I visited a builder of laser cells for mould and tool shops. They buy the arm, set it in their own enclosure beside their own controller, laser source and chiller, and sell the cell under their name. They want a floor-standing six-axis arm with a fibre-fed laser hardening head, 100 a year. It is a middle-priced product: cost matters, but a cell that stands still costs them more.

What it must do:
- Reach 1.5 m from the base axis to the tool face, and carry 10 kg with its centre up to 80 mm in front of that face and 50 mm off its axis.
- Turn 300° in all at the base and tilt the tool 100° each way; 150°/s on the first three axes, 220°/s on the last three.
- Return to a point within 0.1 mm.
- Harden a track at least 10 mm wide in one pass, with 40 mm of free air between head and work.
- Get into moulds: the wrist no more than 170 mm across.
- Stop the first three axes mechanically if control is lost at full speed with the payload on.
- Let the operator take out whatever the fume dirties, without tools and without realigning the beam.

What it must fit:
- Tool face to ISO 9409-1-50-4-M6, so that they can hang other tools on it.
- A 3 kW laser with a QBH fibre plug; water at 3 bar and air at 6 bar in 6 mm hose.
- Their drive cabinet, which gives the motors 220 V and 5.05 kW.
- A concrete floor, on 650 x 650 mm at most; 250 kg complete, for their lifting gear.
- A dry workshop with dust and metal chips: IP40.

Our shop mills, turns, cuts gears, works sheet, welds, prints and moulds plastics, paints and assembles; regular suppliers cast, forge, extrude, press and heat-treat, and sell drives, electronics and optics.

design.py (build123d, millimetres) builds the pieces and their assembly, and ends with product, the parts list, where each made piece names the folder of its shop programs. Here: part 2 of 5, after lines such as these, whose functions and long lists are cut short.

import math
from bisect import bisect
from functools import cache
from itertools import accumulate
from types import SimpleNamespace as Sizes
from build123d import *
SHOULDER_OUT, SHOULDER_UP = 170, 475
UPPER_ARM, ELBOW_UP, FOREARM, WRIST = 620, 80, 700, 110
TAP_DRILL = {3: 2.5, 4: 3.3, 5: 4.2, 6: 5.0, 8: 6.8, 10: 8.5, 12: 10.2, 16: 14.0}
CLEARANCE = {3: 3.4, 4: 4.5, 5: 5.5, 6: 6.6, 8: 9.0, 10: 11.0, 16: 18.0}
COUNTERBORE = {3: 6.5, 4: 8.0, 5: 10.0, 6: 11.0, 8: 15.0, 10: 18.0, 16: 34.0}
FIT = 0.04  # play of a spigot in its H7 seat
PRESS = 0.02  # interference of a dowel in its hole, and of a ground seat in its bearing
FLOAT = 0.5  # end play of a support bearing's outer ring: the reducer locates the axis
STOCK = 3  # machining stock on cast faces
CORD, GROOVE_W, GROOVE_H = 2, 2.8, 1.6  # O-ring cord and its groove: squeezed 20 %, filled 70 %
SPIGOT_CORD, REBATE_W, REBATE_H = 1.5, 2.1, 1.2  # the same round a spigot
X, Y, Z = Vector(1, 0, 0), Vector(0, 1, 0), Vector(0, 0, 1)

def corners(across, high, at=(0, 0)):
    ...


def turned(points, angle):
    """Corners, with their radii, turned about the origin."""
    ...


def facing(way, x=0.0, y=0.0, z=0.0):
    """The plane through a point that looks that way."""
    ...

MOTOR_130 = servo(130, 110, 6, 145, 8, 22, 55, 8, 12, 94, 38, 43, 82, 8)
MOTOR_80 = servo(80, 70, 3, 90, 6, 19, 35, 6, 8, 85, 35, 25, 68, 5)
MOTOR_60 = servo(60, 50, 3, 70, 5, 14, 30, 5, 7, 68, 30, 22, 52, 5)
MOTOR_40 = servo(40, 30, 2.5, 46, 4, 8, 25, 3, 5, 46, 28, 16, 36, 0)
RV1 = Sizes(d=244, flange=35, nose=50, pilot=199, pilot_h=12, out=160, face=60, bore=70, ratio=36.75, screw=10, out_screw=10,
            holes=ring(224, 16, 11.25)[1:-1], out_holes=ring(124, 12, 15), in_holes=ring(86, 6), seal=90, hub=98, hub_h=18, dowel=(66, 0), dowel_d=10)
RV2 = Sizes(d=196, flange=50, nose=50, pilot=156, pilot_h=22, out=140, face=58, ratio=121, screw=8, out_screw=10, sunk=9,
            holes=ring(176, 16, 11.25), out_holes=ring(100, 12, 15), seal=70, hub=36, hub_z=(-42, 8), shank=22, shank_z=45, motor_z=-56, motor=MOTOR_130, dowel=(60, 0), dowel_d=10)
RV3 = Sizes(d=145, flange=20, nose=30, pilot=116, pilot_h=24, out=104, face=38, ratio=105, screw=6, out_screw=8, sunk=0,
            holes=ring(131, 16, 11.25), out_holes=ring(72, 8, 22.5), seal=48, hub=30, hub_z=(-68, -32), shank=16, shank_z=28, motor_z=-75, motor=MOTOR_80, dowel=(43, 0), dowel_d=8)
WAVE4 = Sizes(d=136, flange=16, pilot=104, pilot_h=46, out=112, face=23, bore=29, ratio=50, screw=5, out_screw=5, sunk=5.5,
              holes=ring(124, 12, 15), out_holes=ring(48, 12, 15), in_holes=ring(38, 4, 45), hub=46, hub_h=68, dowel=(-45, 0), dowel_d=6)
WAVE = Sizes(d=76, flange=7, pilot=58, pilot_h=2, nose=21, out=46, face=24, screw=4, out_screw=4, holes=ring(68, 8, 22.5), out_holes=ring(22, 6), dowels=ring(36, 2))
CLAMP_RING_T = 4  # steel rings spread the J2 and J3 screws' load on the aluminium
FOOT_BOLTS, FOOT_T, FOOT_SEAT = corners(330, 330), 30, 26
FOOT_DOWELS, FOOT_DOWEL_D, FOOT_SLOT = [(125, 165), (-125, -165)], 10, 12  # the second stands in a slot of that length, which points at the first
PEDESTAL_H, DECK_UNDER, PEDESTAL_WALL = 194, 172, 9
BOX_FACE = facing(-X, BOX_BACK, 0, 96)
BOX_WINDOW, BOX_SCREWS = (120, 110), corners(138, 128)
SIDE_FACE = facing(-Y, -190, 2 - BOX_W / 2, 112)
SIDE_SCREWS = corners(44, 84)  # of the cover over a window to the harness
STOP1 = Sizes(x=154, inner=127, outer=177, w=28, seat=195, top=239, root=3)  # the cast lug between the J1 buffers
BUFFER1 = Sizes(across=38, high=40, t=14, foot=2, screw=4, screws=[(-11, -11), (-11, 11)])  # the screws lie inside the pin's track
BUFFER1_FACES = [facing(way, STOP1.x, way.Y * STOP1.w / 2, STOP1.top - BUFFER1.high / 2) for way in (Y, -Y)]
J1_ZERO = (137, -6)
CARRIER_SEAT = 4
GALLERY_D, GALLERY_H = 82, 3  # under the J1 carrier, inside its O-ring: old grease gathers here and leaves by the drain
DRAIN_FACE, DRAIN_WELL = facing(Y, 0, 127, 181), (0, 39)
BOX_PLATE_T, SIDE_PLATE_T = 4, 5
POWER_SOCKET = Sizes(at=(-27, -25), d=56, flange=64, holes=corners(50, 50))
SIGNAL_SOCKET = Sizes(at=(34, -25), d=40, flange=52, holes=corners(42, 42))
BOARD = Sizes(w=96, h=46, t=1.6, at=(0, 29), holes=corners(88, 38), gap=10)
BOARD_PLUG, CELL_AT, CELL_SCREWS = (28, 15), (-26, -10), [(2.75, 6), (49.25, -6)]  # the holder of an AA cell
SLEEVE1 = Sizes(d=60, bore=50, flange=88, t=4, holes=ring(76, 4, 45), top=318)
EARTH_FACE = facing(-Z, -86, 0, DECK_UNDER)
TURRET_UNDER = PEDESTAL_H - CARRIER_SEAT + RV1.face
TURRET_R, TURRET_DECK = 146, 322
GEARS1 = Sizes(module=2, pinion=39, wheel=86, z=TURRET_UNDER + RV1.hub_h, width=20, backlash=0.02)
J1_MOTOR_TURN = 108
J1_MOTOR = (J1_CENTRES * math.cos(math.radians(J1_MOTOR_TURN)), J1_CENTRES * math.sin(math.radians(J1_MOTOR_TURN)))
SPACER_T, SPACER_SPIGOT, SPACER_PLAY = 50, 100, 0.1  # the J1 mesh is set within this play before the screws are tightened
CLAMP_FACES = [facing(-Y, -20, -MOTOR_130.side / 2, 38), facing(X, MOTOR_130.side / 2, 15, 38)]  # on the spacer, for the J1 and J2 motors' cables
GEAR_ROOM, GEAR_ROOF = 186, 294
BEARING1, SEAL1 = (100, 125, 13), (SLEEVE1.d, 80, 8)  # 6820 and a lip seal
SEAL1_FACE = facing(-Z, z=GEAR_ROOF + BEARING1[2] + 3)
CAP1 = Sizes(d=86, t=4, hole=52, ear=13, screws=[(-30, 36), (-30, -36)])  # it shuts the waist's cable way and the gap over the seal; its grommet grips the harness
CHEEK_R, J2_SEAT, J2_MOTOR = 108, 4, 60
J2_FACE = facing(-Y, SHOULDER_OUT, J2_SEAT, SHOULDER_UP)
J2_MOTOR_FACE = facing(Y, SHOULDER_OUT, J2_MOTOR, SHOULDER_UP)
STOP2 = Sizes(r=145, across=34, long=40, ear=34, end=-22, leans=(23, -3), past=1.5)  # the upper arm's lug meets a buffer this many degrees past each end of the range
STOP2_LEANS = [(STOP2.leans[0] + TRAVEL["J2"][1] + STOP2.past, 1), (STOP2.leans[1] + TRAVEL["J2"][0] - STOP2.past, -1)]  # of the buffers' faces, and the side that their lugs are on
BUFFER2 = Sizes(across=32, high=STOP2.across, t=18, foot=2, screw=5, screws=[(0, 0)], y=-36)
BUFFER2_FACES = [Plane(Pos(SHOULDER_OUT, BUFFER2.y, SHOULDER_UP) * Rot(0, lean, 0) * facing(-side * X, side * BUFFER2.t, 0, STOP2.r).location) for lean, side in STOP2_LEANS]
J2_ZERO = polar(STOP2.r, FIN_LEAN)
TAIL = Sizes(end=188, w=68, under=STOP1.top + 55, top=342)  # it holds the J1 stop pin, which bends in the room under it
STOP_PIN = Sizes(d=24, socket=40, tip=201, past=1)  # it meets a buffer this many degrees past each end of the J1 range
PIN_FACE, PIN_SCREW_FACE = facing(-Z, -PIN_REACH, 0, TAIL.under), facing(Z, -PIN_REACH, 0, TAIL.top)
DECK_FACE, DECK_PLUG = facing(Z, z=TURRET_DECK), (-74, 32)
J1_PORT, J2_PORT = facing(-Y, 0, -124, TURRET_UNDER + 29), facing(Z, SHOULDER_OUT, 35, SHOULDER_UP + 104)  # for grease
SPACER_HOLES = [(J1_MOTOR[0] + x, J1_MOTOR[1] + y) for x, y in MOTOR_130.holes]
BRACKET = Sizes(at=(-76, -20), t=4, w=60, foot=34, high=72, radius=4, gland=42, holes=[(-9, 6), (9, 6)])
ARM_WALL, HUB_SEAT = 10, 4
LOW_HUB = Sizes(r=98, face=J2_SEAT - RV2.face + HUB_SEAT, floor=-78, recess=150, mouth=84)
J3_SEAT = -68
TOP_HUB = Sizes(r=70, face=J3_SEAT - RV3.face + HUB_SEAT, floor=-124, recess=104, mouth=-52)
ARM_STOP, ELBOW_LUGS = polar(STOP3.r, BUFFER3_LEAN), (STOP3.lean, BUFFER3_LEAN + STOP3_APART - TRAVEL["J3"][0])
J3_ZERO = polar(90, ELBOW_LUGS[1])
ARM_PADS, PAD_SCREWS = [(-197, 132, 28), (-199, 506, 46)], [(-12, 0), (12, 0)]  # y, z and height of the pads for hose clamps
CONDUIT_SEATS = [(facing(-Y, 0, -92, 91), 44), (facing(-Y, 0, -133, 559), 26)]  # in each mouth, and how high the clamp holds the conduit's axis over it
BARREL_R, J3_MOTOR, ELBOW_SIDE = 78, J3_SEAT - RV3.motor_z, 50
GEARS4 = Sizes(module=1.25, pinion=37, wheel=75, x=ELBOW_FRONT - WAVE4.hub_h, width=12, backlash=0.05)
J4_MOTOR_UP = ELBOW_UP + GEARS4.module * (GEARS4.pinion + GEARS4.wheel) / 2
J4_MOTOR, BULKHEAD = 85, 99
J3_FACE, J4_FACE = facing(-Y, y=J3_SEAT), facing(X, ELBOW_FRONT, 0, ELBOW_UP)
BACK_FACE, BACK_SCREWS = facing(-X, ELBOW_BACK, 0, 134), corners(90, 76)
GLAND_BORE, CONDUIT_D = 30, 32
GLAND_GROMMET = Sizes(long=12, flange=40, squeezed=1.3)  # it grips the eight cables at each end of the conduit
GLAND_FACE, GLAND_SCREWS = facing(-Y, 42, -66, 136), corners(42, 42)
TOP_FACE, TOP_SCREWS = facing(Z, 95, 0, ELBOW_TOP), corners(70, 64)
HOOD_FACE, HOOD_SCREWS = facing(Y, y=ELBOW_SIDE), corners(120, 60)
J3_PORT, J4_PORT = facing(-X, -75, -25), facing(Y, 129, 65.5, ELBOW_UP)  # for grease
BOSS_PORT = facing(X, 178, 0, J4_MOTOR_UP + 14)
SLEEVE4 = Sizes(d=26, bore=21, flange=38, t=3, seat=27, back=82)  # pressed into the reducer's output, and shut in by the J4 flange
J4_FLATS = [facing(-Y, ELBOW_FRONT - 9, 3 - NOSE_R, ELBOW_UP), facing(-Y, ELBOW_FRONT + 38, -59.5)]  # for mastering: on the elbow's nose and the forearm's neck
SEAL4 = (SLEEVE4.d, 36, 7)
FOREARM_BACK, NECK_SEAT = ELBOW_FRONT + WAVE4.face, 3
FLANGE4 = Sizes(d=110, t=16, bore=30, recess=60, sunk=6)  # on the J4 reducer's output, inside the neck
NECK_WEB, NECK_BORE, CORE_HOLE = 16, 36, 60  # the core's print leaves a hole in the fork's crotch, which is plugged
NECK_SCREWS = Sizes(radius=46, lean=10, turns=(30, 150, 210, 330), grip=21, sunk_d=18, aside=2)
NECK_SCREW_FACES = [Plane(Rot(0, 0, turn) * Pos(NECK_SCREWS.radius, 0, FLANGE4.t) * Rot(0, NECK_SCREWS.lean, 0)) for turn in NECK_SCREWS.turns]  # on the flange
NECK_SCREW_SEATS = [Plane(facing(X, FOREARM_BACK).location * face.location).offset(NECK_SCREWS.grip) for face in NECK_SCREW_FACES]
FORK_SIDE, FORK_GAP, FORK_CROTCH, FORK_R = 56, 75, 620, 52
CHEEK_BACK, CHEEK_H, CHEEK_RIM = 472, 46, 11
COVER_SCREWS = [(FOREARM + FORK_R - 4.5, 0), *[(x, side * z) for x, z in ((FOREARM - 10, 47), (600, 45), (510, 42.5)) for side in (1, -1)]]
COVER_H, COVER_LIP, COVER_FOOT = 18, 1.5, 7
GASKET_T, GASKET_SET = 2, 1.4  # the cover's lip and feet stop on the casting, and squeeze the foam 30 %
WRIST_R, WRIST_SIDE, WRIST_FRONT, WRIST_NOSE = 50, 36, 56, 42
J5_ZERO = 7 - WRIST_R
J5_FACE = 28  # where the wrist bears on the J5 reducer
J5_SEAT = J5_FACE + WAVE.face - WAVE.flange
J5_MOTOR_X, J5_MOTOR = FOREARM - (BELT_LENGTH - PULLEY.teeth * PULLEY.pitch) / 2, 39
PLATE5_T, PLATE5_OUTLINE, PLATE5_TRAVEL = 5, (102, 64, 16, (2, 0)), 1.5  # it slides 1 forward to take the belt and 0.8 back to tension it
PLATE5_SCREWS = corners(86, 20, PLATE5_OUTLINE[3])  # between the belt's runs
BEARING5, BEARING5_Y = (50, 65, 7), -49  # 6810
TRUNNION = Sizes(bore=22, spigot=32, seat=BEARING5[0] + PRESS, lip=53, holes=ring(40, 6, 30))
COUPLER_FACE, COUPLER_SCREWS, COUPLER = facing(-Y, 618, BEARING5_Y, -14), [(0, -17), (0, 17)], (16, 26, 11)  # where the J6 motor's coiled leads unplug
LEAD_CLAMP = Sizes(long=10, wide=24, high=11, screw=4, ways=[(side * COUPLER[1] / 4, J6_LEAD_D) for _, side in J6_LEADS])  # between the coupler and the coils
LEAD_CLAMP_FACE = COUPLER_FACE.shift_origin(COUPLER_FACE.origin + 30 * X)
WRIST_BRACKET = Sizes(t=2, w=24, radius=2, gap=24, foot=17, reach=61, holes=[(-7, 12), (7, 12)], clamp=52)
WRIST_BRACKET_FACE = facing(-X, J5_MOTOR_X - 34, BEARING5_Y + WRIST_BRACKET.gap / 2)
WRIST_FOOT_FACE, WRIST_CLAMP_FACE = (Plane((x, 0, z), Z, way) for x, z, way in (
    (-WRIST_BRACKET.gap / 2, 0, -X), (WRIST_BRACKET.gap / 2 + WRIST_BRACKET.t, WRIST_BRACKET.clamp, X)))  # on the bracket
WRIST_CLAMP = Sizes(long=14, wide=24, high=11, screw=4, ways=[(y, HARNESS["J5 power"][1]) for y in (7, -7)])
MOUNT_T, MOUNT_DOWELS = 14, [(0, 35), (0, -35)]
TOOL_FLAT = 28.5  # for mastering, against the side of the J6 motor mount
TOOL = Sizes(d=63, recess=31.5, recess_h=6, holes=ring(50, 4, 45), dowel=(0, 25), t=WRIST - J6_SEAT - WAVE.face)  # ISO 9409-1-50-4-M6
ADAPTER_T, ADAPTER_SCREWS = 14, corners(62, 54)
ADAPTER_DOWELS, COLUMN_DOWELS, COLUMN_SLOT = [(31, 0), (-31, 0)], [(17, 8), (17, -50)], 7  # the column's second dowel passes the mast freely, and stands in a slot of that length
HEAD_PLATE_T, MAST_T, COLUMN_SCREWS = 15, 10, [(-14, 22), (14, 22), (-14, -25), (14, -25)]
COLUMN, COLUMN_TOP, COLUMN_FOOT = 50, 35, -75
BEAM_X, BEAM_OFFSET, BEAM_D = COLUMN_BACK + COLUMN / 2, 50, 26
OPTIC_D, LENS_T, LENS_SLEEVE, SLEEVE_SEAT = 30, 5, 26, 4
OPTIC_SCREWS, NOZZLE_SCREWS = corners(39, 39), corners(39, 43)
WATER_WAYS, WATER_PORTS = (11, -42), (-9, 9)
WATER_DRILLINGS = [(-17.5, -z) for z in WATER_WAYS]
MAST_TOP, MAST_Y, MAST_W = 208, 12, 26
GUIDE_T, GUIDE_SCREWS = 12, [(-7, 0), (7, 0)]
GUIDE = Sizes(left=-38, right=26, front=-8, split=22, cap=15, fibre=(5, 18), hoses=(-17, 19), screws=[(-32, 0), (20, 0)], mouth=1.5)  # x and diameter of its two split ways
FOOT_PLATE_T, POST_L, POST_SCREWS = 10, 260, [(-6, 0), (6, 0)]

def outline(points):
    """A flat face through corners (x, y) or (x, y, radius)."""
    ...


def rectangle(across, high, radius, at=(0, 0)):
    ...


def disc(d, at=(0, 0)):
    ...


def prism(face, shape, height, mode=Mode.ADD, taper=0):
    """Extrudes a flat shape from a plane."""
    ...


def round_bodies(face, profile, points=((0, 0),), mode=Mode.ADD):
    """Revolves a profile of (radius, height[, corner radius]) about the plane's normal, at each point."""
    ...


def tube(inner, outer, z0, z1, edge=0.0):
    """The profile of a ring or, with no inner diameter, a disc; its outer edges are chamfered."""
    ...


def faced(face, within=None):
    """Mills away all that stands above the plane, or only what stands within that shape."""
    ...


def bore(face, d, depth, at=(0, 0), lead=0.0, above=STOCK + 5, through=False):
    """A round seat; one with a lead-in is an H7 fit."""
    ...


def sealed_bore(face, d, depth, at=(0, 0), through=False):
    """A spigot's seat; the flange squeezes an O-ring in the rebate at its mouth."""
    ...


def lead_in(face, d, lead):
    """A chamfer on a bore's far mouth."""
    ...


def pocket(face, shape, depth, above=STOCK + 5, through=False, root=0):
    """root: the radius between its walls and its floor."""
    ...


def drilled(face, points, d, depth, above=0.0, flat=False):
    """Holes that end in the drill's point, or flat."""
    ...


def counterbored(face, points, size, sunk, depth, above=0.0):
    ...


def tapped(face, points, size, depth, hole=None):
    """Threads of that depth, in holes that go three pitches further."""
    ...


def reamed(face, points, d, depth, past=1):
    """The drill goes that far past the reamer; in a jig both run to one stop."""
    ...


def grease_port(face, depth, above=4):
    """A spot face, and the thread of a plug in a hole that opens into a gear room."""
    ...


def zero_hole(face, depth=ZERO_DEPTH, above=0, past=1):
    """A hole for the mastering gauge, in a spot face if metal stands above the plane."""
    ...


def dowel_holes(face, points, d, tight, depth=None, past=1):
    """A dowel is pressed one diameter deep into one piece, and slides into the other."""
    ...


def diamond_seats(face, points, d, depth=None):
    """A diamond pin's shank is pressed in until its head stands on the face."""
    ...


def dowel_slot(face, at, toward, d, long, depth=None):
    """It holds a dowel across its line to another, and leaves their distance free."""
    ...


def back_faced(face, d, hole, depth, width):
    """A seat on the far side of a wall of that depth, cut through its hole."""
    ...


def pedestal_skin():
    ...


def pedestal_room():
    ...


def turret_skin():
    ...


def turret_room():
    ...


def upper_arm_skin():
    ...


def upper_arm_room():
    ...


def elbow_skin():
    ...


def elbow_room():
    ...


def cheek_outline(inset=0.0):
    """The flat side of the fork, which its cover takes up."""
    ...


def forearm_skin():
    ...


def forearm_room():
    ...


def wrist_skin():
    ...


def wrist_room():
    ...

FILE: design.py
def make_pedestal():
    top, under = facing(Z, z=PEDESTAL_H), facing(-Z, z=DECK_UNDER)
    with BuildPart() as part:
        add(pedestal_skin())
        add(pedestal_room(), mode=Mode.SUBTRACT)
        faced(facing(-Z))
        bore(under, 200, 0)
        tapped(EARTH_FACE, [(0, 0)], 6, 12)
        tapped(under, SLEEVE1.holes, 5, 9)
        hole, slot = [(x, -y) for x, y in FOOT_DOWELS]
        dowel_holes(facing(-Z), [hole], FOOT_DOWEL_D, False)
        dowel_slot(facing(-Z), slot, hole, FOOT_DOWEL_D, FOOT_SLOT)
        faced(facing(Z, z=STOP1.top))
        zero_hole(facing(Z, *J1_ZERO, STOP1.top))
        for face in BUFFER1_FACES:
            pocket(facing(Z, STOP1.x, face.origin.Y + face.z_dir.Y * 15, STOP1.seat), rectangle(84, 30, 11), 0, above=51, root=STOP1.root)
            tapped(face, BUFFER1.screws, BUFFER1.screw, 9.5)
        pocket(top, rectangle(266, 280, 12, (-8, 0)), 0)
        bore(top, RV1.out, CARRIER_SEAT, lead=0.5)
        diamond_seats(top.offset(-CARRIER_SEAT), [RV1.dowel], RV1.dowel_d)
        bore(top.offset(-CARRIER_SEAT), SLEEVE1.d, PEDESTAL_H - DECK_UNDER - CARRIER_SEAT, lead=0.5, through=True)
        bore(top.offset(-CARRIER_SEAT), GALLERY_D, GALLERY_H, above=0)
        drilled(top.offset(-CARRIER_SEAT - GALLERY_H), [DRAIN_WELL], 7, PEDESTAL_H - CARRIER_SEAT - GALLERY_H - DRAIN_FACE.origin.Z + 2, above=GALLERY_H, flat=True)
        grease_port(DRAIN_FACE, DRAIN_FACE.origin.Y - DRAIN_WELL[1] - 4, above=7)
        drilled(top.offset(-CARRIER_SEAT), RV1.out_holes, CLEARANCE[RV1.out_screw], PEDESTAL_H - CARRIER_SEAT - DECK_UNDER + STOCK + 1)
        bore(under, SLEEVE1.d + 2 * REBATE_W, REBATE_H, above=0)
        lead_in(under.offset(-REBATE_H), SLEEVE1.d, 0.3)
        drilled(facing(Z, z=FOOT_T), FOOT_BOLTS, CLEARANCE[16], FOOT_T + 0.5, flat=True)
        drilled(facing(Z, z=FOOT_T), FOOT_BOLTS, COUNTERBORE[16], FOOT_T - FOOT_SEAT, above=1, flat=True)
        faced(BOX_FACE)
        pocket(BOX_FACE, rectangle(*BOX_WINDOW, 12), 16, through=True)
        tapped(BOX_FACE, BOX_SCREWS, 5, 8)
        pocket(SIDE_FACE, rectangle(64, 104, 9), 0)
        pocket(SIDE_FACE, rectangle(28, 64, 10), 16, through=True)
        tapped(SIDE_FACE, SIDE_SCREWS, 4, 7)
    return part.part


def socket_screws():
    return [(s.at[0] + x, s.at[1] + y) for s in (POWER_SOCKET, SIGNAL_SOCKET) for x, y in s.holes]


def board_screws():
    return [(BOARD.at[0] + x, BOARD.at[1] + y) for x, y in BOARD.holes]


def make_connector_plate():
    top = facing(Z, z=BOX_PLATE_T)
    with BuildPart() as part:
        with BuildSketch():
            RectangleRounded(152, 142, 7)
            with Locations(BOX_SCREWS):
                Circle(CLEARANCE[5] / 2, mode=Mode.SUBTRACT)
            for s in (POWER_SOCKET, SIGNAL_SOCKET):
                with Locations(s.at):
                    Circle(s.d / 2 + 0.3, mode=Mode.SUBTRACT)
        extrude(amount=BOX_PLATE_T)
        tapped(top, socket_screws(), 4, BOX_PLATE_T + 1.5)
        tapped(top, board_screws(), 3, BOX_PLATE_T + 1.5)
    return part.part


def make_side_plate():
    with BuildPart() as part:
        with BuildSketch():
            RectangleRounded(60, 100, 8)
            with Locations(SIDE_SCREWS):
                Circle(CLEARANCE[4] / 2, mode=Mode.SUBTRACT)
        extrude(amount=SIDE_PLATE_T)
    return part.part


def make_battery_board():
    with BuildPart() as part:
        with BuildSketch():
            Rectangle(BOARD.w, BOARD.h)
            with Locations(BOARD.holes):
                Circle(1.6, mode=Mode.SUBTRACT)
            with Locations(CELL_AT), Locations(CELL_SCREWS):
                Circle(1.3, mode=Mode.SUBTRACT)
        extrude(amount=BOARD.t)
    return part.part


def sleeve_profile(s, length, pressed=0):
    """A cable sleeve: its flange lies under z = 0, and over that it may have a press seat."""
    r, inner = s.d / 2 - FIT / 2, s.bore / 2
    root = [((s.seat + FIT) / 2, 0), ((s.seat + FIT) / 2, pressed), (r, pressed + 2)] if pressed else [(r, 0)]
    return [(inner + 1, -s.t), (s.flange / 2 - 0.5, -s.t), (s.flange / 2, 0.5 - s.t), (s.flange / 2, 0), *root, (r, length - 2), (r - 0.7, length),
            (inner + 0.7, length), (inner, length - 0.7), (inner, 1 - s.t)]


J1_SLEEVE = sleeve_profile(SLEEVE1, SLEEVE1.top - DECK_UNDER)
J4_SLEEVE = sleeve_profile(SLEEVE4, FOREARM_BACK - SLEEVE4.back, 20)


def make_j1_sleeve():
    with BuildPart() as part:
        round_bodies(Plane.XY, J1_SLEEVE)
        drilled(facing(-Z, z=-SLEEVE1.t), SLEEVE1.holes, CLEARANCE[5], SLEEVE1.t + 0.5)
    return part.part


# ================================================================ made pieces: turret and gears
FIXTURE_HOLES = slice(3, 10, 2)  # four of the reducer's threads are drilled through for the fixture's bolts


def make_turret():
    under, roof = facing(-Z, z=TURRET_UNDER), facing(-Z, z=GEAR_ROOF)
    with BuildPart() as part:
        add(turret_skin())
        add(turret_room(), mode=Mode.SUBTRACT)
        faced(under)
        bore(PIN_FACE, STOP_PIN.d + 12, 0, above=STOCK + 1)
        bore(PIN_FACE, STOP_PIN.d, STOP_PIN.socket, lead=1)
        bore(under, RV1.pilot, RV1.pilot_h + 4, lead=1)  # it opens the floor of the pinion's room
        bore(roof, BEARING1[1] + 12, 0, above=3)
        bore(roof, BEARING1[1], BEARING1[2] + FLOAT, lead=0.5)
        bore(roof.offset(-BEARING1[2] - FLOAT), BEARING1[1] - 10, 2.5, above=0)
        tapped(under, [(x, -y) for x, y in j1_case_holes()], RV1.screw, 17)
        drilled(under, [(x, -y) for x, y in j1_case_holes()[FIXTURE_HOLES]], TAP_DRILL[RV1.screw], 56)
        bore(SEAL1_FACE, SEAL1[1], SEAL1[2], lead=0.5)
        bore(SEAL1_FACE.offset(-SEAL1[2]), SLEEVE1.d + 8, 12, above=0, through=True)
        back_faced(SEAL1_FACE, CAP1.d + 2, SLEEVE1.d + 8, TURRET_DECK - SEAL1_FACE.origin.Z, 9)
        zero_hole(facing(-Z, *J1_ZERO, TURRET_UNDER), 18)
        pocket(DECK_FACE, rectangle(146, 146, 12, (J1_MOTOR[0] - 2, J1_MOTOR[1] + 4)), 0, above=10)
        pocket(DECK_FACE, rectangle(106, 150, 12, (-71, -5)), 0, above=10)
        pocket(facing(Z, z=TAIL.under - 4), rectangle(30, 100, 11, (-TAIL.end - 18, 0)), 0, above=56)  # the casting's gate
        drilled(PIN_SCREW_FACE, [(0, 0)], COUNTERBORE[10], 0, above=STOCK + 1, flat=True)
        drilled(PIN_SCREW_FACE, [(0, 0)], CLEARANCE[8], TAIL.top - TAIL.under - STOP_PIN.socket + 0.5)
        tapped(DECK_FACE, CAP1.screws, 4, 7.1)
        sealed_bore(DECK_FACE, SPACER_SPIGOT, 7, J1_MOTOR)
        tapped(DECK_FACE, SPACER_HOLES, 8, 16)
        tapped(DECK_FACE, [(BRACKET.at[0] + x, BRACKET.at[1] + y) for x, y in BRACKET.holes], 5, 10)
        tapped(DECK_FACE, [DECK_PLUG], 10, 12, hole=TURRET_DECK - GEAR_ROOF + 3)
        grease_port(J1_PORT, 34, above=9)
        grease_port(J2_PORT, 51)
        bore(J2_FACE, RV2.d + 6, 0)
        bore(J2_FACE, RV2.pilot, RV2.pilot_h + 1, lead=1)
        tapped(J2_FACE, RV2.holes, RV2.screw, 16)
        ledge = facing(-Y, SHOULDER_OUT, BUFFER2.y + BUFFER2.across / 2, SHOULDER_UP)  # it keeps each buffer from turning
        for (lean, side), face in zip(STOP2_LEANS, BUFFER2_FACES):
            pocket(ledge, rectangle(30, 64, 11, (side * (BUFFER2.t - 15), STOP2.r)).rotate(Axis.Z, -lean), 0, above=BUFFER2.across + 2)
            tapped(face, BUFFER2.screws, BUFFER2.screw, 11.5)
        zero_hole(facing(-Y, SHOULDER_OUT + J2_ZERO[0], 1, SHOULDER_UP + J2_ZERO[1]), 18, above=2)
        bore(J2_MOTOR_FACE, 190, 0, above=45)
        sealed_bore(J2_MOTOR_FACE, MOTOR_130.spigot, J2_MOTOR - J2_SEAT - RV2.pilot_h, through=True)
        tapped(J2_MOTOR_FACE, MOTOR_130.holes, 8, 16)
    return part.part


def j1_case_holes():
    """The J1 reducer's screws, seen from above: their gap lies under the pinion."""
    return turned(RV1.holes, J1_MOTOR_TURN)


PIN_L = TAIL.under + STOP_PIN.socket - STOP_PIN.tip
J1_PIN = tube(0, STOP_PIN.d - FIT, 0, PIN_L, 1)


def make_stop_pin():
    with BuildPart() as part:  # z = 0 bears on the floor of its socket
        round_bodies(Plane.XY, J1_PIN)
        tapped(facing(-Z), [(0, 0)], 8, 14)
    return part.part


def make_waist_cap():
    with BuildPart() as part:  # it is bedded in sealant
        with BuildSketch() as plate:
            Circle(CAP1.d / 2)
            with Locations(CAP1.screws):
                Circle(CAP1.ear / 2)
            fillet(plate.vertices().filter_by(lambda v: abs(v.Y) > CAP1.ear), 2)
            Circle(CAP1.hole / 2, mode=Mode.SUBTRACT)
            with Locations(CAP1.screws):
                Circle(CLEARANCE[4] / 2, mode=Mode.SUBTRACT)
        extrude(amount=CAP1.t)
    return part.part


def make_motor_spacer():
    top, m = facing(Z, z=SPACER_T), MOTOR_130
    with BuildPart() as part:
        prism(facing(Z, z=-5), rectangle(m.side, m.side, 12), SPACER_T + 5)
        prism(facing(-Z), rectangle(160, 160, 0) - disc(SPACER_SPIGOT - SPACER_PLAY), 5, Mode.SUBTRACT)
        sealed_bore(top, m.spigot, m.spigot_h + 1)
        bore(top.offset(-m.spigot_h - 1), 92, SPACER_T + 4 - m.spigot_h, above=0, through=True)
        drilled(top, m.holes, CLEARANCE[8], SPACER_T + 0.5)
        for face in CLAMP_FACES:
            tapped(face, [(0, 0)], 5, 9)
    return part.part


BRACKET_FACE = facing(-Y, 0, -BRACKET.foot / 2 - BRACKET.t, BRACKET.gland)


def make_conduit_bracket():
    b, wall = BRACKET, -BRACKET.foot / 2
    with BuildPart() as part:
        side = outline([(b.foot / 2, 0), (b.foot / 2, b.t), (wall, b.t, b.radius), (wall, b.high), (wall - b.t, b.high), (wall - b.t, 0, b.radius + b.t)])
        prism(Plane.YZ.offset(-b.w / 2), side, b.w)
        for x, y in b.holes:
            prism(Plane.XY, disc(CLEARANCE[5], (x, y)), b.t, Mode.SUBTRACT)
        prism(BRACKET_FACE, disc(GLAND_BORE), -b.t, Mode.SUBTRACT)
        tapped(BRACKET_FACE, GLAND_SCREWS, 4, b.t + 1.5)
    return part.part


# The gears are cut last, in steel that is already quenched and tempered, so no quench distorts them; they see 350 MPa of the 650 that their flanks bear.
# A pair's backlash is a share of the module, taken off each gear. The J1 mesh has 0.08, which is 0.04 at full reach, and is set.
# The J4 mesh has 0.125, which is 0.02 at the focus: spigots (0.07), seats (0.02) and run-out (0.03) close its centres by 0.12 at most, and leave 0.04
def teeth(gears, count):
    """An involute gear of 20 degrees, with a tooth on x."""
    module = gears.module
    pitch, pressure = module * count / 2, math.radians(20)
    base, root, tip = pitch * math.cos(pressure), pitch - 1.25 * module, pitch + module
    involute = lambda a: math.tan(a) - a
    half = lambda r: (math.pi / 2 - gears.backlash) / count + involute(pressure) - involute(math.acos(min(base / r, 1)))
    spot = lambda r, a: (r * math.cos(a), r * math.sin(a))
    radii, step = [root + (tip - root) * k / 4 for k in range(5)], 2 * math.pi / count
    edges = []
    for k in range(count):
        up, down = [spot(r, k * step - half(r)) for r in radii], [spot(r, k * step + half(r)) for r in radii[::-1]]
        edges += [Edge.make_spline(up), Edge.make_three_point_arc(up[-1], spot(tip, k * step), down[0]), Edge.make_spline(down),
                  Edge.make_three_point_arc(down[-1], spot(root, (k + 0.5) * step), spot(root, (k + 1) * step - half(root)))]
    return Face(Wire(edges))


def tip_radius(gears, count):
    return gears.module * (count + 2) / 2


def keyway_reach(m):
    """How far a DIN 6885 keyway goes from the axis."""
    return m.shaft / 2 + 0.4 * m.key + 0.2


def keyway(m, z0, z1):
    prism(facing(Z, z=z0), rectangle(keyway_reach(m), m.key, 0, (keyway_reach(m) / 2, 0)), z1 - z0, Mode.SUBTRACT)


def cut_teeth(gears, count, z0, z1):
    prism(facing(Z, z=z0), disc(2 * tip_radius(gears, count) + 2) - teeth(gears, count), z1 - z0, Mode.SUBTRACT)


# A pinion's z = 0 is its motor's face.
PINION1 = Sizes(start=MOTOR_130.spigot_h + 1, floor=MOTOR_130.shaft_l + 1, end=TURRET_DECK + SPACER_T - GEARS1.z + 1, width=GEARS1.width + 2, hub=42, room=30)
PINION4 = Sizes(start=MOTOR_60.spigot_h + 1, end=GEARS4.x - J4_MOTOR + 1, width=GEARS4.width + 2, hub=26)


def pinion_outside(p, r):
    return [(p.hub / 2 - 0.5, p.start), (p.hub / 2, p.start + 0.5), (p.hub / 2, p.end - p.width), (r, p.end - p.width), (r, p.end)]


J1_PINION = [(MOTOR_130.shaft / 2, PINION1.start + 0.5), (MOTOR_130.shaft / 2 + 0.5, PINION1.start), *pinion_outside(PINION1, tip_radius(GEARS1, GEARS1.pinion)),
             (PINION1.room / 2, PINION1.end), (PINION1.room / 2, PINION1.floor), (MOTOR_130.shaft / 2, PINION1.floor)]
J4_PINION = [(MOTOR_60.shaft / 2, PINION4.start + 0.5), (MOTOR_60.shaft / 2 + 0.5, PINION4.start), *pinion_outside(PINION4, tip_radius(GEARS4, GEARS4.pinion)), (MOTOR_60.shaft / 2, PINION4.end)]

# A wheel's z = 0 is the face that bears on the reducer's input; its spigot lies under that.
WHEEL1 = Sizes(bore=RV1.bore, spigot=76, seat=BEARING1[0] + PRESS, shoulder=GEAR_ROOF - GEARS1.z, top=GEAR_ROOF - GEARS1.z + BEARING1[2], sunk=19)
WHEEL4 = Sizes(bore=WAVE4.bore, spigot=33)
J1_WHEEL = [(WHEEL1.bore / 2, -3), (WHEEL1.spigot / 2 - 0.5, -3), (WHEEL1.spigot / 2 - FIT / 2, -2.5), (WHEEL1.spigot / 2 - FIT / 2, 0), (tip_radius(GEARS1, GEARS1.wheel), 0),
            (tip_radius(GEARS1, GEARS1.wheel), GEARS1.width), (53, GEARS1.width), (53, WHEEL1.shoulder), (WHEEL1.seat / 2, WHEEL1.shoulder),
            (WHEEL1.seat / 2, WHEEL1.top - 0.7), (WHEEL1.seat / 2 - 0.7, WHEEL1.top), (WHEEL1.bore / 2, WHEEL1.top)]
J4_WHEEL = [(WHEEL4.bore / 2, -2), (WHEEL4.spigot / 2 - 0.4, -2), (WHEEL4.spigot / 2 - FIT / 2, -1.6), (WHEEL4.spigot / 2 - FIT / 2, 0), (tip_radius(GEARS4, GEARS4.wheel), 0),
            (tip_radius(GEARS4, GEARS4.wheel), GEARS4.width), (WHEEL4.bore / 2, GEARS4.width)]


def make_j1_pinion():
    with BuildPart() as part:
        round_bodies(Plane.XY, J1_PINION)
        keyway(MOTOR_130, PINION1.start, PINION1.floor)
        cut_teeth(GEARS1, GEARS1.pinion, PINION1.end - PINION1.width, PINION1.end)
    return part.part


def make_j4_pinion():
    with BuildPart() as part:
        round_bodies(Plane.XY, J4_PINION)
        keyway(MOTOR_60, PINION4.start, PINION4.end)
        cut_teeth(GEARS4, GEARS4.pinion, PINION4.end - PINION4.width, PINION4.end)
    return part.part


def make_j1_wheel():
    with BuildPart() as part:
        round_bodies(Plane.XY, J1_WHEEL)
        counterbored(facing(Z, z=WHEEL1.top), RV1.in_holes, 5, WHEEL1.sunk, WHEEL1.top)
        cut_teeth(GEARS1, GEARS1.wheel, 0, GEARS1.width)
    return part.part


def make_j4_wheel():
    with BuildPart() as part:
        round_bodies(Plane.XY, J4_WHEEL)
        drilled(facing(Z, z=GEARS4.width), WAVE4.in_holes, CLEARANCE[3], GEARS4.width + 0.5)
        cut_teeth(GEARS4, GEARS4.wheel, 0, GEARS4.width)
    return part.part


# ================================================================ made pieces: upper arm and elbow
def make_upper_arm():
    with BuildPart() as part:
        add(upper_arm_skin())
        add(upper_arm_room(), mode=Mode.SUBTRACT)
        for hub, z, reducer in ((LOW_HUB, 0, RV2), (TOP_HUB, UPPER_ARM, RV3)):
            inside, floor = facing(Y, 0, hub.face, z), facing(-Y, 0, hub.floor, z)
            bore(inside, 2 * hub.r + 6, 0)
            bore(inside, reducer.out, HUB_SEAT, lead=0.5)
            diamond_seats(inside.offset(-HUB_SEAT), [reducer.dowel], reducer.dowel_d)
            bore(floor, hub.recess - 8, 0)
            drilled(floor, reducer.out_holes, CLEARANCE[reducer.out_screw], hub.face - hub.floor - HUB_SEAT + 0.5)
            tapped(floor, [(0, 0)], 10, 12, hole=hub.face - hub.floor)
        lug, buffer = facing(Y, J2_ZERO[0], STOP2.end, J2_ZERO[1]), facing(Y, ARM_STOP[0], TOP_HUB.face, UPPER_ARM + ARM_STOP[1])
        bore(lug, 96, 0, (18, 6))
        zero_hole(lug)
        zero_hole(facing(Y, J3_ZERO[0], TOP_HUB.face - 5, UPPER_ARM + J3_ZERO[1]), 20, above=3)
        for y, z, _ in ARM_PADS:
            drilled(facing(-Y, 0, y, z), PAD_SCREWS, COUNTERBORE[8], 0, above=3, flat=True)
            tapped(facing(-Y, 0, y, z), PAD_SCREWS, 5, 9)
        for seat, _ in CONDUIT_SEATS:
            drilled(seat, [(0, 0)], 22, 0, above=8, flat=True)
            tapped(seat, [(0, 0)], 6, 13.5)
        pocket(buffer, rectangle(100, 50, 12, (12, 0)), 0, above=12)
        tapped(buffer, [(0, 0)], 10, 20.5)
    return part.part


def clamp_ring(reducer):
    radius, wide = math.hypot(*reducer.out_holes[0]), reducer.out_screw + 2
    with BuildPart() as part:
        with BuildSketch():
            Circle(radius + wide)
            Circle(radius - wide, mode=Mode.SUBTRACT)
            with Locations(reducer.out_holes):
                Circle(CLEARANCE[reducer.out_screw] / 2, mode=Mode.SUBTRACT)
        extrude(amount=CLAMP_RING_T)
    return part.part


def make_j2_clamp_ring():
    return clamp_ring(RV2)


def make_j3_clamp_ring():
    return clamp_ring(RV3)

def make_elbow_housing():
    motor3, motor4, bulkhead = facing(Y, y=J3_MOTOR), facing(-X, J4_MOTOR, 0, J4_MOTOR_UP), facing(X, BULKHEAD + 1, 0, ELBOW_UP)
    with BuildPart() as part:
        add(elbow_skin())
        add(elbow_room(), mode=Mode.SUBTRACT)
        bore(J3_FACE, RV3.d + 9, 0, above=24)
        bore(J3_FACE, RV3.pilot, RV3.pilot_h + 1, lead=1)
        bore(J3_FACE.offset(-RV3.pilot_h - 1), 84, J3_MOTOR - J3_SEAT - RV3.pilot_h - 15, above=0)
        tapped(J3_FACE, RV3.holes, RV3.screw, 13)
        zero_hole(facing(-Y, J3_ZERO[0], J3_SEAT - 21, J3_ZERO[1]), above=2)
        pocket(J4_FLATS[0], rectangle(30, 66, 11), 0, above=4)
        bore(GLAND_FACE, 120, 0, above=4)
        bore(GLAND_FACE, GLAND_BORE + 4, 14, through=True)
        bore(GLAND_FACE, GLAND_GROMMET.flange + 2, GLAND_GROMMET.squeezed, above=0)
        tapped(GLAND_FACE, GLAND_SCREWS, 4, 9)
        bore(HOOD_FACE, 184, 0, above=4)
        bore(HOOD_FACE, 112, ELBOW_SIDE - J3_MOTOR)
        pocket(HOOD_FACE, rectangle(30, 40, 11, (14, -52)), 30)
        sealed_bore(motor3, MOTOR_80.spigot, 15, through=True)
        tapped(motor3, MOTOR_80.holes, 6, 12)
        tapped(HOOD_FACE, HOOD_SCREWS, 4, 9)
        faced(J4_FACE)
        bore(J4_FACE, WAVE4.pilot, WAVE4.pilot_h + 4, lead=1)
        bore(bulkhead, SEAL4[1], SEAL4[2] + 1, lead=0.5)
        bore(bulkhead.offset(-SEAL4[2] - 1), SLEEVE4.d + 4, 12, above=0, through=True)
        tapped(J4_FACE, WAVE4.holes, WAVE4.screw, 11)
        for port, depth in ((BOSS_PORT, 17), (J4_PORT, 18), (J3_PORT, 35)):
            grease_port(port, depth)
        pocket(BACK_FACE, rectangle(140, 140, 12, (0, -15)), 0)
        tapped(BACK_FACE, BACK_SCREWS, 4, 8.5)
        pocket(motor4, rectangle(64, 64, 10.5), 0, above=STOCK + 1)
        sealed_bore(motor4, MOTOR_60.spigot, BULKHEAD - J4_MOTOR + 1, through=True)
        tapped(motor4, MOTOR_60.holes, 5, 9, hole=11.5)
        faced(TOP_FACE)
        tapped(TOP_FACE, TOP_SCREWS, 5, 9)
    return part.part


COVER_WALL, COVER_DRAFT = 3, 1
J3_HOOD = (98, 128, (21, 21, 60, 21), (0, -16))  # its upper rear corner follows the barrel, so that it bears all round


def hood_outline(across, long, radii, at, inset):
    """A rectangle with a radius for each corner, drawn in all round."""
    return outline([(x, y, radius - inset) for (x, y), radius in zip(corners(across - 2 * inset, long - 2 * inset, at), radii)])


def hood(flange, size, high, crown, screws):
    """A moulded hood on its flange; size is its outline at the foot."""
    prism(Plane.XY, flange, COVER_WALL)
    for inset, mode, root in ((0, Mode.ADD, COVER_WALL / 2), (COVER_WALL, Mode.SUBTRACT, COVER_WALL)):
        with BuildPart(mode=Mode.PRIVATE) as shell:
            prism(Plane.XY, hood_outline(*size, inset), high - inset, taper=COVER_DRAFT)
            fillet(shell.faces().sort_by(Axis.Z)[-1].edges(), crown - inset)
        add(shell.part, mode=mode)
        fillet(faces().filter_by(Plane.XY).sort_by(Axis.Z)[0 if inset else 1].inner_wires()[0].edges(), root)  # where wall and flange meet
    drilled(facing(Z, z=COVER_WALL), screws, CLEARANCE[4], COVER_WALL + 1)


def make_j3_hood():
    with BuildPart() as part:  # z = 0 bears on the housing; y points down
        with BuildSketch(mode=Mode.PRIVATE) as flange:
            Circle(74)
            add(hood_outline(*J3_HOOD, -2))
        hood(flange.face(), J3_HOOD, 110, 17, HOOD_SCREWS)
    return part.part


def make_elbow_cover():
    with BuildPart() as part:  # z = 0 bears on the housing
        hood(rectangle(102, 106, 9, (0, -1)), (76, 100, [11] * 4, (0, -2)), 28, 7, BACK_SCREWS)
    return part.part


def make_j4_sleeve():
    with BuildPart() as part:
        round_bodies(Plane.XY, J4_SLEEVE)
    return part.part


# ================================================================ made pieces: forearm and wrist
PILOT4 = (SLEEVE4.flange + FIT) / 2  # the J4 flange is centred on the sleeve
J4_FLANGE = [(FLANGE4.bore / 2, SLEEVE4.t + 0.2), (PILOT4, SLEEVE4.t + 0.2), (PILOT4, 0.4), (PILOT4 + 0.4, 0), *tube(0, FLANGE4.d, 0, FLANGE4.t, 0.7)[1:-1],
             (FLANGE4.recess / 2, FLANGE4.t), (FLANGE4.recess / 2, FLANGE4.t - FLANGE4.sunk), (FLANGE4.bore / 2, FLANGE4.t - FLANGE4.sunk)]


def make_j4_flange():
    with BuildPart() as part:
        round_bodies(Plane.XY, J4_FLANGE)
        drilled(facing(Z, z=FLANGE4.t - FLANGE4.sunk), WAVE4.out_holes, CLEARANCE[WAVE4.out_screw], FLANGE4.t - FLANGE4.sunk + 0.5)
        dowel_holes(facing(Z, z=FLANGE4.t), [WAVE4.dowel], WAVE4.dowel_d, True, FLANGE4.t + 0.5)
        for face in NECK_SCREW_FACES:
            tapped(face.offset(1), [(0, 0)], 8, FLANGE4.t + 4.5)
    return part.part


def make_forearm():
    back = facing(-X, FOREARM_BACK - NECK_SEAT)
    with BuildPart() as part:
        add(forearm_skin())
        add(forearm_room(), mode=Mode.SUBTRACT)
        for way, floor in ((Y, J5_SEAT), (-Y, -BEARING5_Y)):
            side = facing(way, y=way.Y * FORK_SIDE)
            faced(side, cheek_outline(-5))  # the neck stays round
            pocket(side, cheek_outline(CHEEK_RIM), FORK_SIDE - floor, above=0)
            tapped(side, COVER_SCREWS, 4, 8.5)
        seat, ledge = facing(Y, FOREARM, J5_SEAT), facing(Y, J5_MOTOR_X, J5_MOTOR)
        bore(seat, WAVE.pilot, 9, lead=0.5, through=True)
        tapped(seat, WAVE.holes, WAVE.screw, 9, hole=12)
        zero_hole(facing(Y, FOREARM + J5_ZERO, J5_SEAT), 9)
        pocket(J4_FLATS[1], rectangle(50, 60, 11), 0, above=4)
        long, high, radius, middle = PLATE5_OUTLINE
        pocket(ledge, rectangle(long + 2 * PLATE5_TRAVEL + 1, high + 2, radius, middle), 0, above=J5_SEAT - J5_MOTOR)
        tapped(ledge, PLATE5_SCREWS, 4, 11, hole=13)
        seat = facing(-Y, FOREARM, BEARING5_Y)
        bore(seat, BEARING5[1], BEARING5[2] + FLOAT, lead=0.5)
        bore(seat.offset(-BEARING5[2] - FLOAT), BEARING5[1] - 5, 6, above=0, through=True)
        pocket(seat, rectangle(60, 64, 11, (572 - FOREARM, 0)), 24, above=0, through=True)
        tapped(COUPLER_FACE, COUPLER_SCREWS, 3, 6.5)
        tapped(LEAD_CLAMP_FACE, [(0, 0)], LEAD_CLAMP.screw, 6.5)
        bracket = facing(-Y, WRIST_BRACKET_FACE.origin.X, BEARING5_Y)
        pocket(bracket, rectangle(24, 38, 6, (7, 0)), 20, above=0, through=True)
        tapped(bracket, [(-x, z) for z, x in WRIST_BRACKET.holes], 4, 9.5)
        faced(back)
        bore(back, WAVE4.out, NECK_SEAT + FLANGE4.t, lead=0.5)
        web = back.offset(-NECK_SEAT - FLANGE4.t)
        bore(web, NECK_BORE, NECK_WEB + 1, above=0, through=True)
        dowel_holes(web, [WAVE4.dowel], WAVE4.dowel_d, False)
        for seat in NECK_SCREW_SEATS:
            drilled(seat, [(NECK_SCREWS.aside, 0)], NECK_SCREWS.sunk_d, 0, above=50, flat=True)  # open to the outside, so that no thin roof is left
            drilled(seat, [(0, 0)], CLEARANCE[8], NECK_SCREWS.grip + 2)
    return part.part


def make_wrist_bracket():
    b, inner, outer = WRIST_BRACKET, WRIST_BRACKET.gap / 2, WRIST_BRACKET.gap / 2 + WRIST_BRACKET.t
    with BuildPart() as part:
        side = outline([(-outer, b.foot), (-outer, 0, b.radius + b.t), (outer, 0, b.radius + b.t), (outer, b.reach), (inner, b.reach), (inner, b.t, b.radius), (-inner, b.t, b.radius), (-inner, b.foot)])
        prism(Plane.XZ.offset(-b.w / 2), side, b.w)
        for y, z in b.holes:
            prism(WRIST_FOOT_FACE, disc(CLEARANCE[4], (z, y)), b.t, Mode.SUBTRACT)
        tapped(WRIST_CLAMP_FACE, [(0, 0)], WRIST_CLAMP.screw, b.t + 1.5)
    return part.part


def make_forearm_gasket():
    with BuildPart() as part:
        with BuildSketch():
            add(cheek_outline(COVER_LIP + 0.2))
            add(cheek_outline(CHEEK_RIM), mode=Mode.SUBTRACT)
            with Locations(COVER_SCREWS):
                Circle(COVER_FOOT / 2 + 0.2, mode=Mode.SUBTRACT)
        extrude(amount=GASKET_T)
    return part.part


COVER_LUG = 5


def make_forearm_cover():
    with BuildPart() as part:
        prism(Plane.XY, cheek_outline(), 2)
        prism(facing(Z, z=2), cheek_outline(), COVER_H - 2, taper=19)
        fillet(part.faces().sort_by(Axis.Z)[-1].edges(), 8)
        prism(facing(Z, z=COVER_H), cheek_outline(20), -0.6, Mode.SUBTRACT, 30)  # the sunk panel
        with BuildPart(mode=Mode.SUBTRACT) as room:
            prism(Plane.XY, cheek_outline(COVER_WALL), COVER_H - COVER_WALL, taper=18)
            fillet(room.faces().sort_by(Axis.Z)[-1].edges(), 5)
            round_bodies(Plane.XY, [(0, 0), (6.3, 0), (6.8, COVER_H), (0, COVER_H)], COVER_SCREWS, Mode.SUBTRACT)
        with BuildPart(mode=Mode.SUBTRACT):  # the gasket's rebate, inside the lip and round the screws' feet
            prism(Plane.XY, cheek_outline(COVER_LIP), GASKET_SET, taper=3)
            round_bodies(Plane.XY, [(0, 0), (COVER_FOOT / 2, 0), (COVER_FOOT / 2 + 0.1, 2), (0, 2)], COVER_SCREWS, Mode.SUBTRACT)
        round_bodies(Plane.XY, [(0, 0), (CLEARANCE[4] / 2, 0), (CLEARANCE[4] / 2, COVER_LUG), (COUNTERBORE[4] / 2, COVER_LUG), (COUNTERBORE[4] / 2 + 0.3, COVER_H), (0, COVER_H)], COVER_SCREWS, Mode.SUBTRACT)
    return part.part


def make_j5_motor_plate():
    with BuildPart() as part:
        with BuildSketch():
            add(rectangle(*PLATE5_OUTLINE))
            with Locations(PLATE5_SCREWS):
                SlotCenterToCenter(2 * PLATE5_TRAVEL, CLEARANCE[4], mode=Mode.SUBTRACT)  # the belt is tensioned in these
        extrude(amount=PLATE5_T)
        bore(facing(Z, z=PLATE5_T), MOTOR_60.spigot, PLATE5_T, lead=0.3, through=True)
        tapped(facing(Z, z=PLATE5_T), MOTOR_60.holes, 5, PLATE5_T + 2)
    return part.part


WRIST_CENTRE = 8  # a reamed hole from which the trunnion's seat is centred
WRIST_FACE, WRIST_INSIDE, TRUNNION_FACE = facing(X, WRIST_FRONT), facing(-Y, y=J5_FACE - 3.5), facing(-Y, y=-WRIST_SIDE)


def make_wrist_body():
    drive = facing(Y, y=WRIST_SIDE)
    with BuildPart() as part:
        add(wrist_skin())
        add(wrist_room(), mode=Mode.SUBTRACT)
        faced(drive)
        bore(drive, WAVE.pilot + 2, WRIST_SIDE - J5_FACE - 2.5, above=0)
        bore(facing(Y, y=J5_FACE + 2.5), WAVE.out, 2.5, lead=0.3)
        zero_hole(facing(Y, J5_ZERO, WRIST_SIDE))
        faced(TRUNNION_FACE)
        bore(TRUNNION_FACE, TRUNNION.spigot, 16, lead=0.5, through=True)
        tapped(TRUNNION_FACE, TRUNNION.holes, 3, 8)
        drilled(facing(Y, y=J5_FACE), WAVE.out_holes, CLEARANCE[WAVE.out_screw], 6)
        diamond_seats(facing(Y, y=J5_FACE), WAVE.dowels, 4, 7)
        reamed(facing(Y, y=J5_FACE), [(0, 0)], WRIST_CENTRE, 7)
        drilled(WRIST_INSIDE, WAVE.out_holes, COUNTERBORE[WAVE.out_screw], 0, above=4, flat=True)
        faced(WRIST_FACE)
        tapped(WRIST_FACE, WAVE.holes, WAVE.screw, 10)
        reamed(WRIST_FACE, MOUNT_DOWELS, 4 - PRESS, 8)
    return part.part


TRUNNION_H = -BEARING5_Y - WRIST_SIDE
J5_TRUNNION = [(TRUNNION.bore / 2, -4), (TRUNNION.spigot / 2 - 0.5, -4), (TRUNNION.spigot / 2 - FIT / 2, -3.5), (TRUNNION.spigot / 2 - FIT / 2, 0), (TRUNNION.seat / 2 - 0.5, 0), (TRUNNION.seat / 2, 0.5),
               (TRUNNION.seat / 2, TRUNNION_H), (TRUNNION.lip / 2, TRUNNION_H), (TRUNNION.lip / 2, TRUNNION_H + 3), (TRUNNION.bore / 2 + 2, TRUNNION_H + 3), (TRUNNION.bore / 2, TRUNNION_H + 1)]


def make_trunnion():
    with BuildPart() as part:
        round_bodies(Plane.XY, J5_TRUNNION)
        counterbored(facing(Z, z=TRUNNION_H + 3), TRUNNION.holes, 3, TRUNNION_H - 7, TRUNNION_H + 3)
    return part.part


MOUNT_OUTLINE = (2 * WRIST_SIDE, 2 * WRIST_NOSE, 22)


def make_j6_motor_mount():
    front, back = facing(Z, z=MOUNT_T), facing(-Z)
    with BuildPart() as part:
        prism(Plane.XY, rectangle(*MOUNT_OUTLINE), MOUNT_T)
        bore(front, WAVE.pilot, WAVE.pilot_h + 0.5, lead=0.3)
        bore(front.offset(-WAVE.pilot_h - 0.5), MOTOR_40.spigot, MOUNT_T - WAVE.pilot_h - 0.5, lead=0.3, through=True)
        drilled(front, WAVE.holes, CLEARANCE[WAVE.screw], MOUNT_T + 0.5)
        tapped(back, MOTOR_40.holes, MOTOR_40.screw, MOUNT_T - 1)
        reamed(back, MOUNT_DOWELS, 4.03, 9)
    return part.part


TOOL_FLANGE = [(0, 0), (WAVE.out / 2, 0), (WAVE.out / 2, -1.7), (WAVE.out / 2 + 0.3, -2), (TOOL.d / 2 - 0.5, -2), (TOOL.d / 2, -1.5), (TOOL.d / 2, TOOL.t - 0.5), (TOOL.d / 2 - 0.5, TOOL.t),
               (TOOL.recess / 2 + 0.5, TOOL.t), (TOOL.recess / 2, TOOL.t - 0.5), (TOOL.recess / 2, TOOL.t - TOOL.recess_h), (0, TOOL.t - TOOL.recess_h)]
TOOL_FLOOR, TOOL_SUNK = TOOL.t - TOOL.recess_h, 4.5


def make_tool_flange():
    front = facing(Z, z=TOOL.t)
    with BuildPart() as part:
        round_bodies(Plane.XY, TOOL_FLANGE)
        counterbored(facing(Z, z=TOOL_FLOOR), WAVE.out_holes, WAVE.out_screw, TOOL_SUNK, TOOL_FLOOR)
        tapped(front, TOOL.holes, 6, 10.5)
        reamed(front, [TOOL.dowel], 6 - PRESS, 7)
        diamond_seats(facing(-Z), WAVE.dowels, 4, 5)
        pocket(facing(-Z, z=-2), rectangle(20, 44, 6, (TOOL_FLAT + 10, 0)), 7, above=0)
    return part.part


# ================================================================ made pieces: laser head and masts
ADAPTER_OUTLINE, ADAPTER_SUNK = (76, 72, 8), 7


def make_head_adapter():
    front = facing(Z, z=ADAPTER_T)
    with BuildPart() as part:
        prism(Plane.XY, rectangle(*ADAPTER_OUTLINE), ADAPTER_T)
        prism(Plane.XY, disc(TOOL.recess - FIT), -5)
        counterbored(front, TOOL.holes, 6, ADAPTER_SUNK, ADAPTER_T)
        tapped(front, ADAPTER_SCREWS, 5, ADAPTER_T + 2)
        reamed(facing(-Z), [(TOOL.dowel[0], -TOOL.dowel[1])], 6.03, 8)
        dowel_holes(front, ADAPTER_DOWELS, 5, True)
    return part.part


HEAD_PLATE_OUTLINE, HEAD_PLATE_SUNK = (76, 108, 4, (0, -18)), 6


def make_head_plate():
    back, (hole, slot) = facing(-Z), COLUMN_DOWELS
    with BuildPart() as part:
        prism(Plane.XY, rectangle(*HEAD_PLATE_OUTLINE), HEAD_PLATE_T)
        counterbored(back, [(x, -y) for x, y in COLUMN_SCREWS], 5, HEAD_PLATE_SUNK, HEAD_PLATE_T)
        drilled(back, ADAPTER_SCREWS, CLEARANCE[5], HEAD_PLATE_T + 0.5)
        dowel_holes(back, [(x, -y) for x, y in [*ADAPTER_DOWELS, hole]], 5, False, HEAD_PLATE_T + 0.5)
        dowel_slot(facing(Z, z=HEAD_PLATE_T), slot, hole, 5, COLUMN_SLOT, 8)
    return part.part


MAST_OUTLINE = [(-COLUMN / 2, -72, 2), (COLUMN / 2, -72, 2), (COLUMN / 2, MAST_TOP), (MAST_Y - MAST_W / 2, MAST_TOP), (MAST_Y - MAST_W / 2, COLUMN_TOP, 10), (-COLUMN / 2, COLUMN_TOP, 2)]


def make_head_mast():
    with BuildPart() as part:
        prism(Plane.XY, outline(MAST_OUTLINE), MAST_T)
        drilled(facing(Z, z=MAST_T), COLUMN_SCREWS + COLUMN_DOWELS[1:], CLEARANCE[5], MAST_T + 0.5)
        dowel_holes(facing(Z, z=MAST_T), COLUMN_DOWELS[:1], 5, False, MAST_T + 0.5)
        tapped(facing(Y, MAST_Y, MAST_TOP, MAST_T / 2), GUIDE_SCREWS, 4, 9)
    return part.part


GUIDE_FACE = facing(Y, 0, GUIDE.split, GUIDE_T / 2)


def guide_outline(far):
    """One half of the split guide, from the split to that y: fibre and hoses are laid in with their plugs on."""
    g = GUIDE
    return (outline([(g.left, g.split), (g.left, far, 3), (g.right, far, 3), (g.right, g.split)]) - [disc(d, (x, g.split)) for x, d in (g.fibre, g.hoses)]).face()


def guide_half(far):
    """The ways' mouths are flared: on the elbow, fibre and hoses slide through them."""
    prism(Plane.XY, guide_outline(far), GUIDE_T)
    for x, d in (GUIDE.fibre, GUIDE.hoses):
        for way, z in ((Z, GUIDE_T), (-Z, 0)):
            lead_in(facing(way, x, GUIDE.split, z), d, GUIDE.mouth)


def make_hose_guide():
    with BuildPart() as part:
        guide_half(GUIDE.front)
        drilled(facing(Z, z=GUIDE_T), GUIDE_SCREWS, CLEARANCE[4], GUIDE_T + 0.5)
        tapped(GUIDE_FACE, GUIDE.screws, 4, 11.5)
    return part.part


def make_guide_cap():
    with BuildPart() as part:
        guide_half(GUIDE.split + GUIDE.cap)
        drilled(GUIDE_FACE.offset(GUIDE.cap), GUIDE.screws, CLEARANCE[4], GUIDE.cap + 0.5)
    return part.part


FOOT_PLATE_OUTLINE = (90, 88, 8)


def make_post_foot():
    back = facing(-Z)
    with BuildPart() as part:
        prism(Plane.XY, rectangle(*FOOT_PLATE_OUTLINE), FOOT_PLATE_T)
        counterbored(back, [(y, x) for x, y in POST_SCREWS], 5, 5.5, FOOT_PLATE_T)
        drilled(back, TOP_SCREWS, CLEARANCE[5], FOOT_PLATE_T + 0.5)
    return part.part


POST_SECTION = (25, 20)


def make_elbow_post():
    with BuildPart() as part:
        prism(Plane.XY, rectangle(*POST_SECTION, 0), POST_L)
        tapped(facing(-Z), POST_SCREWS, 5, 14)
        tapped(facing(Z, z=POST_L), GUIDE_SCREWS, 4, 9)
    return part.part


SEAT_DEPTH = LENS_SLEEVE - SLEEVE_SEAT + GROOVE_H  # without the optic


def make_collimator():
    """About the beam, at the height of the flange's axis. The fibre ends at the lens's focus; a beam 20 across goes on to the mirrors."""
    top, foot, back, left = facing(Z, z=COLUMN_TOP), facing(-Z, z=COLUMN_FOOT), facing(-X, -COLUMN / 2), facing(-Y, y=-COLUMN / 2)
    half = (COLUMN_TOP - COLUMN_FOOT) / 2
    with BuildPart() as part:
        prism(foot, rectangle(COLUMN, COLUMN, 0), -2 * half)
        bore(foot, OPTIC_D, SEAT_DEPTH + LENS_T, lead=0.5)
        bore(foot, BEAM_D, half + 1, through=True)
        tapped(foot, OPTIC_SCREWS, 4, 9)
        bore(top, BEAM_D, half, through=True)
        tapped(top, OPTIC_SCREWS, 3, 6)
        dowel_holes(back, [(x, -z) for x, z in COLUMN_DOWELS], 5, True, 7, past=0)
        tapped(back, [(x, -z) for x, z in COLUMN_SCREWS], 5, 8)
        tapped(left, [(x, z) for x in WATER_PORTS for z in WATER_WAYS], 5, 5, hole=8)
        tapped(back, WATER_DRILLINGS, 5, 6, hole=COLUMN / 2 + WATER_PORTS[1] + 2)
        tapped(facing(X, COLUMN / 2), [(y, z) for y in (-9, 9) for z in (12, -24, -60)], 4, 5)  # spare, for a pyrometer
    return part.part


LENS_SPACER = [(BEAM_D / 2, 0), (OPTIC_D / 2 - 0.4, 0), (OPTIC_D / 2 - FIT / 2, 0.4), (OPTIC_D / 2 - FIT / 2, LENS_SLEEVE - 0.4), (OPTIC_D / 2 - 0.4, LENS_SLEEVE), (BEAM_D / 2, LENS_SLEEVE)]


def make_lens_sleeve():
    with BuildPart() as part:
        round_bodies(Plane.XY, LENS_SPACER)
    return part.part
